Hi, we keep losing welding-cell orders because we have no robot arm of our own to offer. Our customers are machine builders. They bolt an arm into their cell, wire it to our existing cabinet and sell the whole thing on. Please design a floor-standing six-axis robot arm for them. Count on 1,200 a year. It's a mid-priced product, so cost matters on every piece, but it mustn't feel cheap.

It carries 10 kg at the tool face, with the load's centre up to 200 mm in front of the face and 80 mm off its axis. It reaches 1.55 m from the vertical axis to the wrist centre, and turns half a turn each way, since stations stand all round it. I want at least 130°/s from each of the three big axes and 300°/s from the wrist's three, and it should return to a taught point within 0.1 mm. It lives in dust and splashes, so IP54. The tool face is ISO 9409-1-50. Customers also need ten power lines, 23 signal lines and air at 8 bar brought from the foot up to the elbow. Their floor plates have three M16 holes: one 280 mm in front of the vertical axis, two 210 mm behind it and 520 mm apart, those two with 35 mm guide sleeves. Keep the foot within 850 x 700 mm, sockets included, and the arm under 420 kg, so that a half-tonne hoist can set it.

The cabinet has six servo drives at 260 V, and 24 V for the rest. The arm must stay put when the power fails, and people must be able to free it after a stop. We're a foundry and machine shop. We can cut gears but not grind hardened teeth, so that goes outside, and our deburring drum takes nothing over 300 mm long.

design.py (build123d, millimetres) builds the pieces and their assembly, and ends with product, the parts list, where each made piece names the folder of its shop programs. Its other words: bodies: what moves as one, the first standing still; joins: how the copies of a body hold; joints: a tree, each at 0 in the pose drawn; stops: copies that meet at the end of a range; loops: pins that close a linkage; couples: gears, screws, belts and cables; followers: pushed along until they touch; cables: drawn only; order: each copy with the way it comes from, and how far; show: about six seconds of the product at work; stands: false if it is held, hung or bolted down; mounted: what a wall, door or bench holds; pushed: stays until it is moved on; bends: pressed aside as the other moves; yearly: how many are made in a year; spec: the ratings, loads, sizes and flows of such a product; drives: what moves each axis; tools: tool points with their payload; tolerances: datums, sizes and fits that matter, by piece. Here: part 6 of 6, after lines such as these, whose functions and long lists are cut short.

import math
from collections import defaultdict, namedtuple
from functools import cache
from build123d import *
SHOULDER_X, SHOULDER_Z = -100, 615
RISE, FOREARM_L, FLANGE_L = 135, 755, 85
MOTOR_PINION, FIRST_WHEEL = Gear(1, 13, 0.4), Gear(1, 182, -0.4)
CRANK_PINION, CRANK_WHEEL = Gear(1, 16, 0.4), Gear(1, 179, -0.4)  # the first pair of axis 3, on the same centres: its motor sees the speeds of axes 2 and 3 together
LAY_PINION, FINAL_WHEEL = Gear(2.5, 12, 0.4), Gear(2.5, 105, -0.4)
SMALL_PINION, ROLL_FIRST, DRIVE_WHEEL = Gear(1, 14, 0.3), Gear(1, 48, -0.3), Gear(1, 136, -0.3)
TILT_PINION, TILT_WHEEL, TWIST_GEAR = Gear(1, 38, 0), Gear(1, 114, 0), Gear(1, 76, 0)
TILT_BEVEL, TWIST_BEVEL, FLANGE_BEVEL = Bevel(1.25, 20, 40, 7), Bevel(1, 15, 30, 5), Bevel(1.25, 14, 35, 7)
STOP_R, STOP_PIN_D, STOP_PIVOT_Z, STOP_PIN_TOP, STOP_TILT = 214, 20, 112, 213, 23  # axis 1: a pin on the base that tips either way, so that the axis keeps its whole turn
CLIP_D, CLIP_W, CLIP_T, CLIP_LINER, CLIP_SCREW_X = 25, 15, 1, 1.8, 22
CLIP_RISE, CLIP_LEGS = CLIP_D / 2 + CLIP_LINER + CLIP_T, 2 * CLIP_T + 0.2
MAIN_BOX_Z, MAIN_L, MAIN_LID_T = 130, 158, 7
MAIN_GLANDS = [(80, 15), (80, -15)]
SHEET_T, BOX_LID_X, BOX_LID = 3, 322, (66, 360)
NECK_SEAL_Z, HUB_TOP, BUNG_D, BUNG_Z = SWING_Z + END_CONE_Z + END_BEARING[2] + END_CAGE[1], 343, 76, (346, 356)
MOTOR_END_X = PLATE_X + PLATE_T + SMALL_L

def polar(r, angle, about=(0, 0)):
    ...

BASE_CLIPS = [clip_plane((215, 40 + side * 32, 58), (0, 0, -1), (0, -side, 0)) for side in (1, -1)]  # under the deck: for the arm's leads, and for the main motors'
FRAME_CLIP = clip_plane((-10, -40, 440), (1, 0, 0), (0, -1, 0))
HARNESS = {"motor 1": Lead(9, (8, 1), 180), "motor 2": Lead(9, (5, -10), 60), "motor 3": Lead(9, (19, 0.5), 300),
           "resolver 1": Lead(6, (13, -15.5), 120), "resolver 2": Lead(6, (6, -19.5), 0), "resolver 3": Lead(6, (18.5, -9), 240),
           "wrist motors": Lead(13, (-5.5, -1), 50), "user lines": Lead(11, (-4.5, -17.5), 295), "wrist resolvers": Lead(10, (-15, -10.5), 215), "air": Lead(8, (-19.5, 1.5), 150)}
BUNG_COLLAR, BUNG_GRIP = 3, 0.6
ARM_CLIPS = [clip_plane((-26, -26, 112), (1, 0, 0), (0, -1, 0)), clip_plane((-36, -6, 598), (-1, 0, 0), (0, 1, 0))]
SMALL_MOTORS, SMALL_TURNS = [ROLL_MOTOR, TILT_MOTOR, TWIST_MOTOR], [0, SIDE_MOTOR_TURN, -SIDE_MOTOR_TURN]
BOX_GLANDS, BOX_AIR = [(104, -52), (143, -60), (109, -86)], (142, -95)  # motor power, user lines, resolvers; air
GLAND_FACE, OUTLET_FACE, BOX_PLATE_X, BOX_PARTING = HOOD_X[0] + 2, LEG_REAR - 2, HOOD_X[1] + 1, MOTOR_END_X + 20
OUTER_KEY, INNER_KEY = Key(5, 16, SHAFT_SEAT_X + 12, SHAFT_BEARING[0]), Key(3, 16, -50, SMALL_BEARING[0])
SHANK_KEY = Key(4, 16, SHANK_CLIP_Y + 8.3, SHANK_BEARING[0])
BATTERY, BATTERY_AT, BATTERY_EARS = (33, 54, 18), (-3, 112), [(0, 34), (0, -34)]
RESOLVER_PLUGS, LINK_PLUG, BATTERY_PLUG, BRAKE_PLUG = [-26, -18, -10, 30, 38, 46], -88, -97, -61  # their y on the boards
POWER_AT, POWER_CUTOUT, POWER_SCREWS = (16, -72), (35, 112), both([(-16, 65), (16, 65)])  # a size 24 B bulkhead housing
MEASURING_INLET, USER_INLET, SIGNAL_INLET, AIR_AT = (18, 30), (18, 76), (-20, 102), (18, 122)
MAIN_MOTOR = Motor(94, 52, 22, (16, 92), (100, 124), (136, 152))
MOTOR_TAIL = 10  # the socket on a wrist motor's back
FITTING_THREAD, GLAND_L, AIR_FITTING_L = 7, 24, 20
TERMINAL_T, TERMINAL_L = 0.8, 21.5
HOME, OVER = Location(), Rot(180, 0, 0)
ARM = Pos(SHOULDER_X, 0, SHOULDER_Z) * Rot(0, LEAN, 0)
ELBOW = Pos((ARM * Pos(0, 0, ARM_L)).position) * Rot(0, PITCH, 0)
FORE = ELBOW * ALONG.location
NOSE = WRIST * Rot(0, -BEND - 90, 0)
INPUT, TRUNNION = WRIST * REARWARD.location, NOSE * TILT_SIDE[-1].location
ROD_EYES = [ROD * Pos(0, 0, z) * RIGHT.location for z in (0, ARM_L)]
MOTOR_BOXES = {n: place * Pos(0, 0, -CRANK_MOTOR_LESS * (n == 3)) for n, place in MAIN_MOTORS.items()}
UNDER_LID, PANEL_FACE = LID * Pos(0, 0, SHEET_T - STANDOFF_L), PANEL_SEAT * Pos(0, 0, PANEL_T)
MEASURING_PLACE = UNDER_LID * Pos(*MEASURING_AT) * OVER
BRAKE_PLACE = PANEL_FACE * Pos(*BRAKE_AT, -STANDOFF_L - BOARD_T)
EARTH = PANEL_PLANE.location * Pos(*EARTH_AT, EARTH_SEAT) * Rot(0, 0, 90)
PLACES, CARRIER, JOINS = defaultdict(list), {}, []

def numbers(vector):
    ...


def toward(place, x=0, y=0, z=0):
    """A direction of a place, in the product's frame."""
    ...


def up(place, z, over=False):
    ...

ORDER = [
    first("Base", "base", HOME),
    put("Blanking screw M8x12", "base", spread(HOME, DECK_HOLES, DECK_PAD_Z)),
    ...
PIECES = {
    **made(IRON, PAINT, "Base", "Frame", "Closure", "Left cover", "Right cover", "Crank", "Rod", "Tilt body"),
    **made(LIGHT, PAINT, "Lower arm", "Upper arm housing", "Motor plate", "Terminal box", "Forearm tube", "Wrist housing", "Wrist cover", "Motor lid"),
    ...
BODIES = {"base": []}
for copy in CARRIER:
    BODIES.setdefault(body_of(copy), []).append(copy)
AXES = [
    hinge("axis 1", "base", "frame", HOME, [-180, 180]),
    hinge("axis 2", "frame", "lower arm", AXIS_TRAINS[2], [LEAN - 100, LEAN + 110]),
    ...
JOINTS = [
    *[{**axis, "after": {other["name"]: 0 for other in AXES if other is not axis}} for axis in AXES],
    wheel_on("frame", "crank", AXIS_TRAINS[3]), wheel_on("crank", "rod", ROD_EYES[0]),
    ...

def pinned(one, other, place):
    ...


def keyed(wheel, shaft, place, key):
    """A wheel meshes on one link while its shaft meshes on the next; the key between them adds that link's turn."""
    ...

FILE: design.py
def geared(follows, drive, small, large, between, way=-1):
    return {"follows": follows, "drive": drive, "ratio": way * getattr(large, "teeth", large) / getattr(small, "teeth", small), "between": between}


ROTORS = {1: "Swing motor rotor-1", 2: "Main motor rotor-1", 3: "Crank motor rotor-1", 4: "Roll motor rotor-1", 5: "Tilt motor rotor-1", 6: "Twist motor rotor-1"}
COUPLES = [
    geared("lay shaft 1", "axis 1", LAY_PINION, FINAL_WHEEL, ["Lay shaft-1", "Hub wheel-1"], 1),
    geared("lay shaft 2", "axis 2", LAY_PINION, FINAL_WHEEL, ["Lay shaft-2", "Final wheel-1"]),
    geared("lay shaft 3", "crank", LAY_PINION, FINAL_WHEEL, ["Lay shaft-3", "Final wheel-2"]),
    *[geared(f"rotor {n}", f"lay shaft {n}", MOTOR_PINION, FIRST_WHEEL, [ROTORS[n], f"First wheel-{n}"]) for n in (1, 2)],
    geared("rotor 3", "lay shaft 3", CRANK_PINION, CRANK_WHEEL, [ROTORS[3], "Crank first wheel-1"]),
    geared("roll shaft", "axis 4", SMALL_PINION, DRIVE_WHEEL, ["Roll shaft-1", "Roll wheel-1"]),
    geared("rotor 4", "roll shaft", SMALL_PINION, ROLL_FIRST, [ROTORS[4], "Roll first wheel-1"]),
    geared("tilt cross shaft", "axis 5", TILT_PINION, TILT_WHEEL, ["Tilt pinion-1", "Tilt wheel-1"]),
    geared("outer shaft", "tilt cross shaft", TILT_BEVEL.pinion, TILT_BEVEL.wheel, ["Tilt bevel pinion-1", "Tilt bevel wheel-1"]),
    geared("rotor 5", "tilt drive wheel", SMALL_PINION, DRIVE_WHEEL, [ROTORS[5], "Tilt drive wheel-1"]),
    geared("flange pinion", "axis 6", FLANGE_BEVEL.pinion, FLANGE_BEVEL.wheel, ["Flange bevel pinion-1", "Flange bevel wheel-1"]),
    geared("twist cross shaft", "twist wheel", TWIST_GEAR, TWIST_GEAR, ["Twist pinion-1", "Twist wheel-1"]),
    geared("inner shaft", "twist cross shaft", TWIST_BEVEL.pinion, TWIST_BEVEL.wheel, ["Twist bevel pinion-1", "Twist bevel wheel-1"]),
    geared("rotor 6", "twist drive wheel", SMALL_PINION, DRIVE_WHEEL, [ROTORS[6], "Twist drive wheel-1"]),
]


def drive(n, stator, rated, peak, speed, turns_with=None):
    return {"joint": f"axis {n}", "by": [stator, ROTORS[n]], "rated": rated, "peak": peak, "speed": speed, "brake": True, **({"with": turns_with} if turns_with else {})}

def pose(seconds, *angles):
    return {"move": {axis["name"]: angle for axis, angle in zip(AXES, angles)}, "seconds": seconds}


def station(body, place, point, way):
    return [body, numbers((place * Pos(*point)).position), numbers(Vector(toward(place, *way)).normalized())]


def cable(d, *stations, finish="black rubber"):
    return {"d": d, "finish": finish, "through": list(stations)}


UP, DOWN, BACK = (0, 0, 1), (0, 0, -1), (1, 0, 0)


def at_power_socket(y, way=DOWN):
    return station("base", PANEL_FACE, (POWER_AT[0], POWER_AT[1] + y, -20), way)


def at_measuring_board(y, way=UP):
    return station("base", MEASURING_PLACE, (0, y, 10), way)


def in_bundle(body, place, centre, lead, way=UP):
    """A lead's place in an upright bundle of a clip's size."""
    d, _, angle = HARNESS[lead]
    return station(body, place, tuple(Vector(centre) + Vector(*polar((CLIP_D - d) / 2, angle))), way)


def clip_middle(plane):
    return plane.from_local_coords((0, 0, CLIP_RISE))


def lying(centre, heading, offset):
    """A lead's place in a bundle that lies level in the base."""
    return station("base", Pos(centre) * Rot(0, 0, heading), (0, offset[1], -offset[0]), BACK)


SLACK_LOOP = [((40, 162, 48), 180), ((-178, 64, 48), 255), ((-112, -32, 48), 5)]  # place, heading


def through_the_hub(lead, clip):
    """Only a clip in the base and the bung in the frame hold a lead. The metre between them lies loose, in a loop and up the hub, and takes axis 1's half turn either way."""
    d, at, angle = HARNESS[lead]
    return [lying(clip_middle(BASE_CLIPS[clip]), 180, polar((CLIP_D - d) / 2, angle)), *[lying(*point, at) for point in SLACK_LOOP],
            *[station("frame", HOME, (*at, z), UP) for z in (135, BUNG_Z[1] + BUNG_COLLAR)]]


def to_main_motor(n, signal):
    """From the bung, out of the back of the frame and round to a gland on the motor. The leads of axis 3 cross low, under the rod."""
    lead = f"{'resolver' if signal else 'motor'} {n}"
    x, y = HARNESS[lead].at
    gland, side, step = MAIN_GLANDS[signal != (n == 3)], 1 if n == 3 else -1, 10 * signal
    way = [((x + 36, y - 4, 394 - step), (1, -0.2, 0))]
    if n == 1:
        way += [((190 + 3 * step, -62 - step, 372 - step), (1, -0.7, 0))]
    elif n == 2:
        way += [((98 - step, -92, 362 - step), (-0.1, -1, -0.5))]
    else:
        way += [((122 - step, -12, 356), (0.4, 0.2, -1)), ((122 - step, 44, 318), (-0.1, 1, 0))]
    way += [((76 - step, side * 185, 328 - step), (-0.25, side, 0))] * (n > 1)
    return [*through_the_hub(lead, 1), *[station("frame", HOME, *point) for point in way],
            *[station("frame", MOTOR_BOXES[n], (*gland, z), UP) for z in (MAIN_BOX_Z - GLAND_L - 6, MAIN_MOTOR.resolver[0] + 4)]]


# Each lead over the elbow: its y at the waist, and the middle of the loop that hangs behind. From the upper clip to their glands the leads are 350 to 360 long,
# of which 342 to 352 are taken up with the forearm fully raised
ELBOW_LOOPS = {"wrist motors": (14, (62.5, -1.5, 5)), "user lines": (1.5, (49.5, -18, -12)), "air": (-8.5, (55, -23.5, -1.5)), "wrist resolvers": (-18, (50, -37, -2))}


def to_terminal_box(lead, inlet):
    """From the bung to a clip on the frame's left wall, clear of the crank, across axis 2 on its centre line, through two clips in the lower arm, over the elbow and through a loop of slack."""
    y, middle = ELBOW_LOOPS[lead]
    loop = [((-17, y, 46.5), BACK), ((32, y + 10.5, 25), (1, -0.2, -1.3)), (middle, (1, -3.5, -1))]
    return [*through_the_hub(lead, 0), in_bundle("frame", HOME, clip_middle(FRAME_CLIP), lead), in_bundle("frame", HOME, (SHOULDER_X, clip_middle(ARM_CLIPS[0]).Y, SHOULDER_Z), lead, (-0.2, 0, 1)),
            *[in_bundle("lower arm", ARM, clip_middle(plane), lead) for plane in ARM_CLIPS], station("lower arm", ARM, (-70, y, 686), UP),
            *[station("upper arm", ELBOW, *point) for point in loop], *[station("upper arm", FORE, (*inlet, GLAND_FACE + z), UP) for z in (-GLAND_L - 4, FITTING_THREAD + 1)]]


def to_wrist_motor(inlet, at, x, d):
    over = ((inlet[0] + at[0]) / 2 - 22 * (at[1] > 0), (inlet[1] + at[1]) / 2 - 12 * (at[1] > 0), MOTOR_END_X + 42 + x)
    return cable(d, station("upper arm", FORE, (*inlet, GLAND_FACE + FITTING_THREAD + 1), UP), station("upper arm", FORE, over, (at[0] - inlet[0], at[1] - inlet[1], 0)),
                 station("upper arm", FORE, (at[0] + x, at[1], MOTOR_END_X + MOTOR_TAIL), DOWN))


def to_outlet(at):
    return station("upper arm", FORE, (*at, OUTLET_FACE - 14), UP)


# Supply rails. All come from the controller's cabinet, which holds the six drive units and the stop circuit: its two channels drop the motor contactors and the switched brake feed.
#   Motor power, 3 x 260 V a drive unit, 16 A peak for axes 1 and 2, 9 A for axis 3 and 5 A for axes 4 to 6: power socket, then a 9 mm cable (4 x 1.5 and 2 x 0.5 mm2) to each main motor,
#     and a 13 mm cable (10 x 0.75 and 4 x 0.5 mm2) to the terminal box, where it fans out to the wrist motors.
#   Earth: the power socket's earth pole to its housing, to a screw of its own in the base, and through each motor cable to that motor's case.
#   Brakes, 24 V, 3 A: two feeds from the power socket to the brake board, each with a 4 A fuse; its six outputs join the motor cables. The switched feed lifts all brakes.
#     The rescue feed stays on after a stop, and in a power cut from a 24 V battery in the cabinet. It reaches a brake only while that axis' button is held, and brakes 2 and 3 for 0.1 s at a time.
#     Each coil runs down against a 39 V suppressor diode, so its brake has closed 0.02 s after the feed drops.
#   Measuring, 24 V, 0.2 A, and the RS-485 link: M12 inlet to the measuring board, which has a 0.5 A fuse, makes 5 V and 9 V, reads the six resolvers and watches the thermistors:
#     a 6 mm shielded cable to each main motor, and a 10 mm one from the last three plugs to the terminal box.
#     A resolver takes 4 V at 8 kHz into 120 ohm and returns half of it. Two bridges with 0.5 A push-pull stages excite three each, with 0.14 A at the crest.
#     Without the 24 V the board goes on reading the resolvers from its 7.2 V battery, in bursts, and so counts every turn.
#   User lines: ten power poles, 250 V, 2 A, and earth from the M23 inlet, 23 signal poles, 50 V, 0.25 A, from the M16 inlet, and air to 8 bar from the air inlet,
#     straight through to their outlets on the terminal box. Power and signals share an 11 mm cable (11 x 0.34 and, screened, 24 x 0.14 mm2), which forks at each end.
# Clips, bung and glands relieve the cables. Behind its gland each lead ends in a keyed plug, in a socket of its motor; these plugs are left out, and the brake leads are drawn only as far as the power socket
CABLES = [
    *[cable(9, at_power_socket(14 * n - 16), *to_main_motor(n, False)) for n in (1, 2, 3)],
    *[cable(6, at_measuring_board(RESOLVER_PLUGS[n - 1]), *to_main_motor(n, True)) for n in (1, 2, 3)],
    cable(13, at_power_socket(-22), *to_terminal_box("wrist motors", BOX_GLANDS[0])),
    cable(11, station("base", PANEL_FACE, (*USER_INLET, -14), DOWN), *to_terminal_box("user lines", BOX_GLANDS[1])),
    cable(6, station("base", PANEL_FACE, (*SIGNAL_INLET, -14), DOWN), through_the_hub("user lines", 0)[0]),
    *[cable(6, station("upper arm", FORE, (*BOX_GLANDS[1], GLAND_FACE + FITTING_THREAD + 1), UP), to_outlet(at)) for at in BOX_GLANDS[1:]],
    cable(10, at_measuring_board(RESOLVER_PLUGS[4]), *to_terminal_box("wrist resolvers", BOX_GLANDS[2])),
    cable(8, station("base", PANEL_FACE, (*AIR_AT, -14), DOWN), *to_terminal_box("air", BOX_AIR), to_outlet(BOX_AIR), finish="#1c3fa8 plastic"),
    *[to_wrist_motor(inlet, at, x, d) for inlet, x, d in ((BOX_GLANDS[0], 6, 6), (BOX_GLANDS[2], -6, 4)) for at in SMALL_MOTORS],
    cable(6, station("base", PANEL_FACE, (*MEASURING_INLET, -14), DOWN), station("base", HOME, (BOX_LID_X - 3, 38, 110), UP), at_measuring_board(LINK_PLUG, DOWN)),
    cable(6, at_power_socket(-44), station("base", PANEL_FACE, (-4, -92, -55), (-1, 1.2, 0)), station("base", BRAKE_PLACE, (0, BRAKE_PLUG, -8), UP)),
    *[cable(4, at_measuring_board(RESOLVER_PLUGS[k]), station("base", MEASURING_PLACE, (0, RESOLVER_PLUGS[4], 40), UP)) for k in (3, 5)],
    cable(4, station("base", EARTH, (TERMINAL_L, 0, 2), BACK), station("base", PANEL_FACE, (0, -112, -42), (1, -0.6, -0.3)), at_power_socket(-52, UP), finish="#86b817 plastic"),
    cable(3, station("base", UNDER_LID, (BATTERY_AT[0], BATTERY_AT[1] - 16, -BATTERY[2]), DOWN), at_measuring_board(BATTERY_PLUG, DOWN)),
]

product = {
    "name": "Six-axis industrial robot with a parallel rod",
    "yearly": 1200,
    "pieces": PIECES,
    "bodies": BODIES,
    "joins": JOINS,
    "joints": JOINTS,
    "loops": [pinned("rod", "upper arm", ROD_EYES[1]), keyed("tilt drive wheel", "outer shaft", FORE, OUTER_KEY),
              keyed("twist drive wheel", "inner shaft", FORE, INNER_KEY), keyed("twist wheel", "flange pinion", TRUNNION, SHANK_KEY)],
    "followers": [{"joint": "stop pin", "between": ["Stop pin-1", "Stop finger-1"], "pushed": True}],
    "bends": [["Stop boot-1", "Stop pin-1"]],
    "stops": [{"joint": "stop pin", "at": way * STOP_TILT, "between": ["Stop pin-1", "Base-1"]} for way in (1, -1)],
    "couples": COUPLES,
    # Closure, covers and motor plate are screwed to their housing and set true to its seats; then their dowel holes are reamed through both, and they stay with that housing
    "tolerances": {"together": [*[["Frame", piece] for piece in ("Closure", "Left cover", "Right cover")], ["Upper arm housing", "Motor plate"]]},
    # Axes 1 to 4: motor torque times ratio (122.5, on axis 3 97.9, and on axis 4 33.3), less the gears' losses. Axes 5 and 6 (58.3 and 48.6): what the bevel gears bear, to which the drive units limit the current.
    # The motor of axis 6 turns with axis 4 as well as with axis 5
    "drives": [drive(1, "Main motor stator-1", 645, 1600, 150), drive(2, "Main motor stator-2", 645, 1600, 150), drive(3, "Crank motor stator-1", 270, 670, 150, "axis 2"),
               drive(4, "Wrist motor stator-1", 41, 110, 360), drive(5, "Wrist motor stator-2", 45, 90, 360, "axis 4"), drive(6, "Wrist motor stator-3", 12, 24, 450, "axis 5")],
    "tools": [{"on": "Tool flange-1", "at": numbers(up(NOSE, FLANGE_L).position), "payload_kg": 10}],
    "cables": CABLES,
    "order": ORDER,
    "show": [pose(1.2, -60, 45, -35, 0, 0, 0), pose(0.7, -60, 62, -38, 30, -15, 90), pose(1.8, 20, 62, -38, -30, -15, -90), pose(0.7, 20, 35, -40, 0, 10, 0),
             pose(1.3, 125, 20, -55, 110, -90, 200), pose(1.3, 0, 0, 0, 0, 0, 0)],
    "stands": False,
    "mounted": ["Base-1"],
    "spec": {"grams": 380000, "ip": 54, "volts": 260, "mates": [["Tool flange-1", "PCD 50"]]},  # the motors' volts; brakes and boards run on 24
}
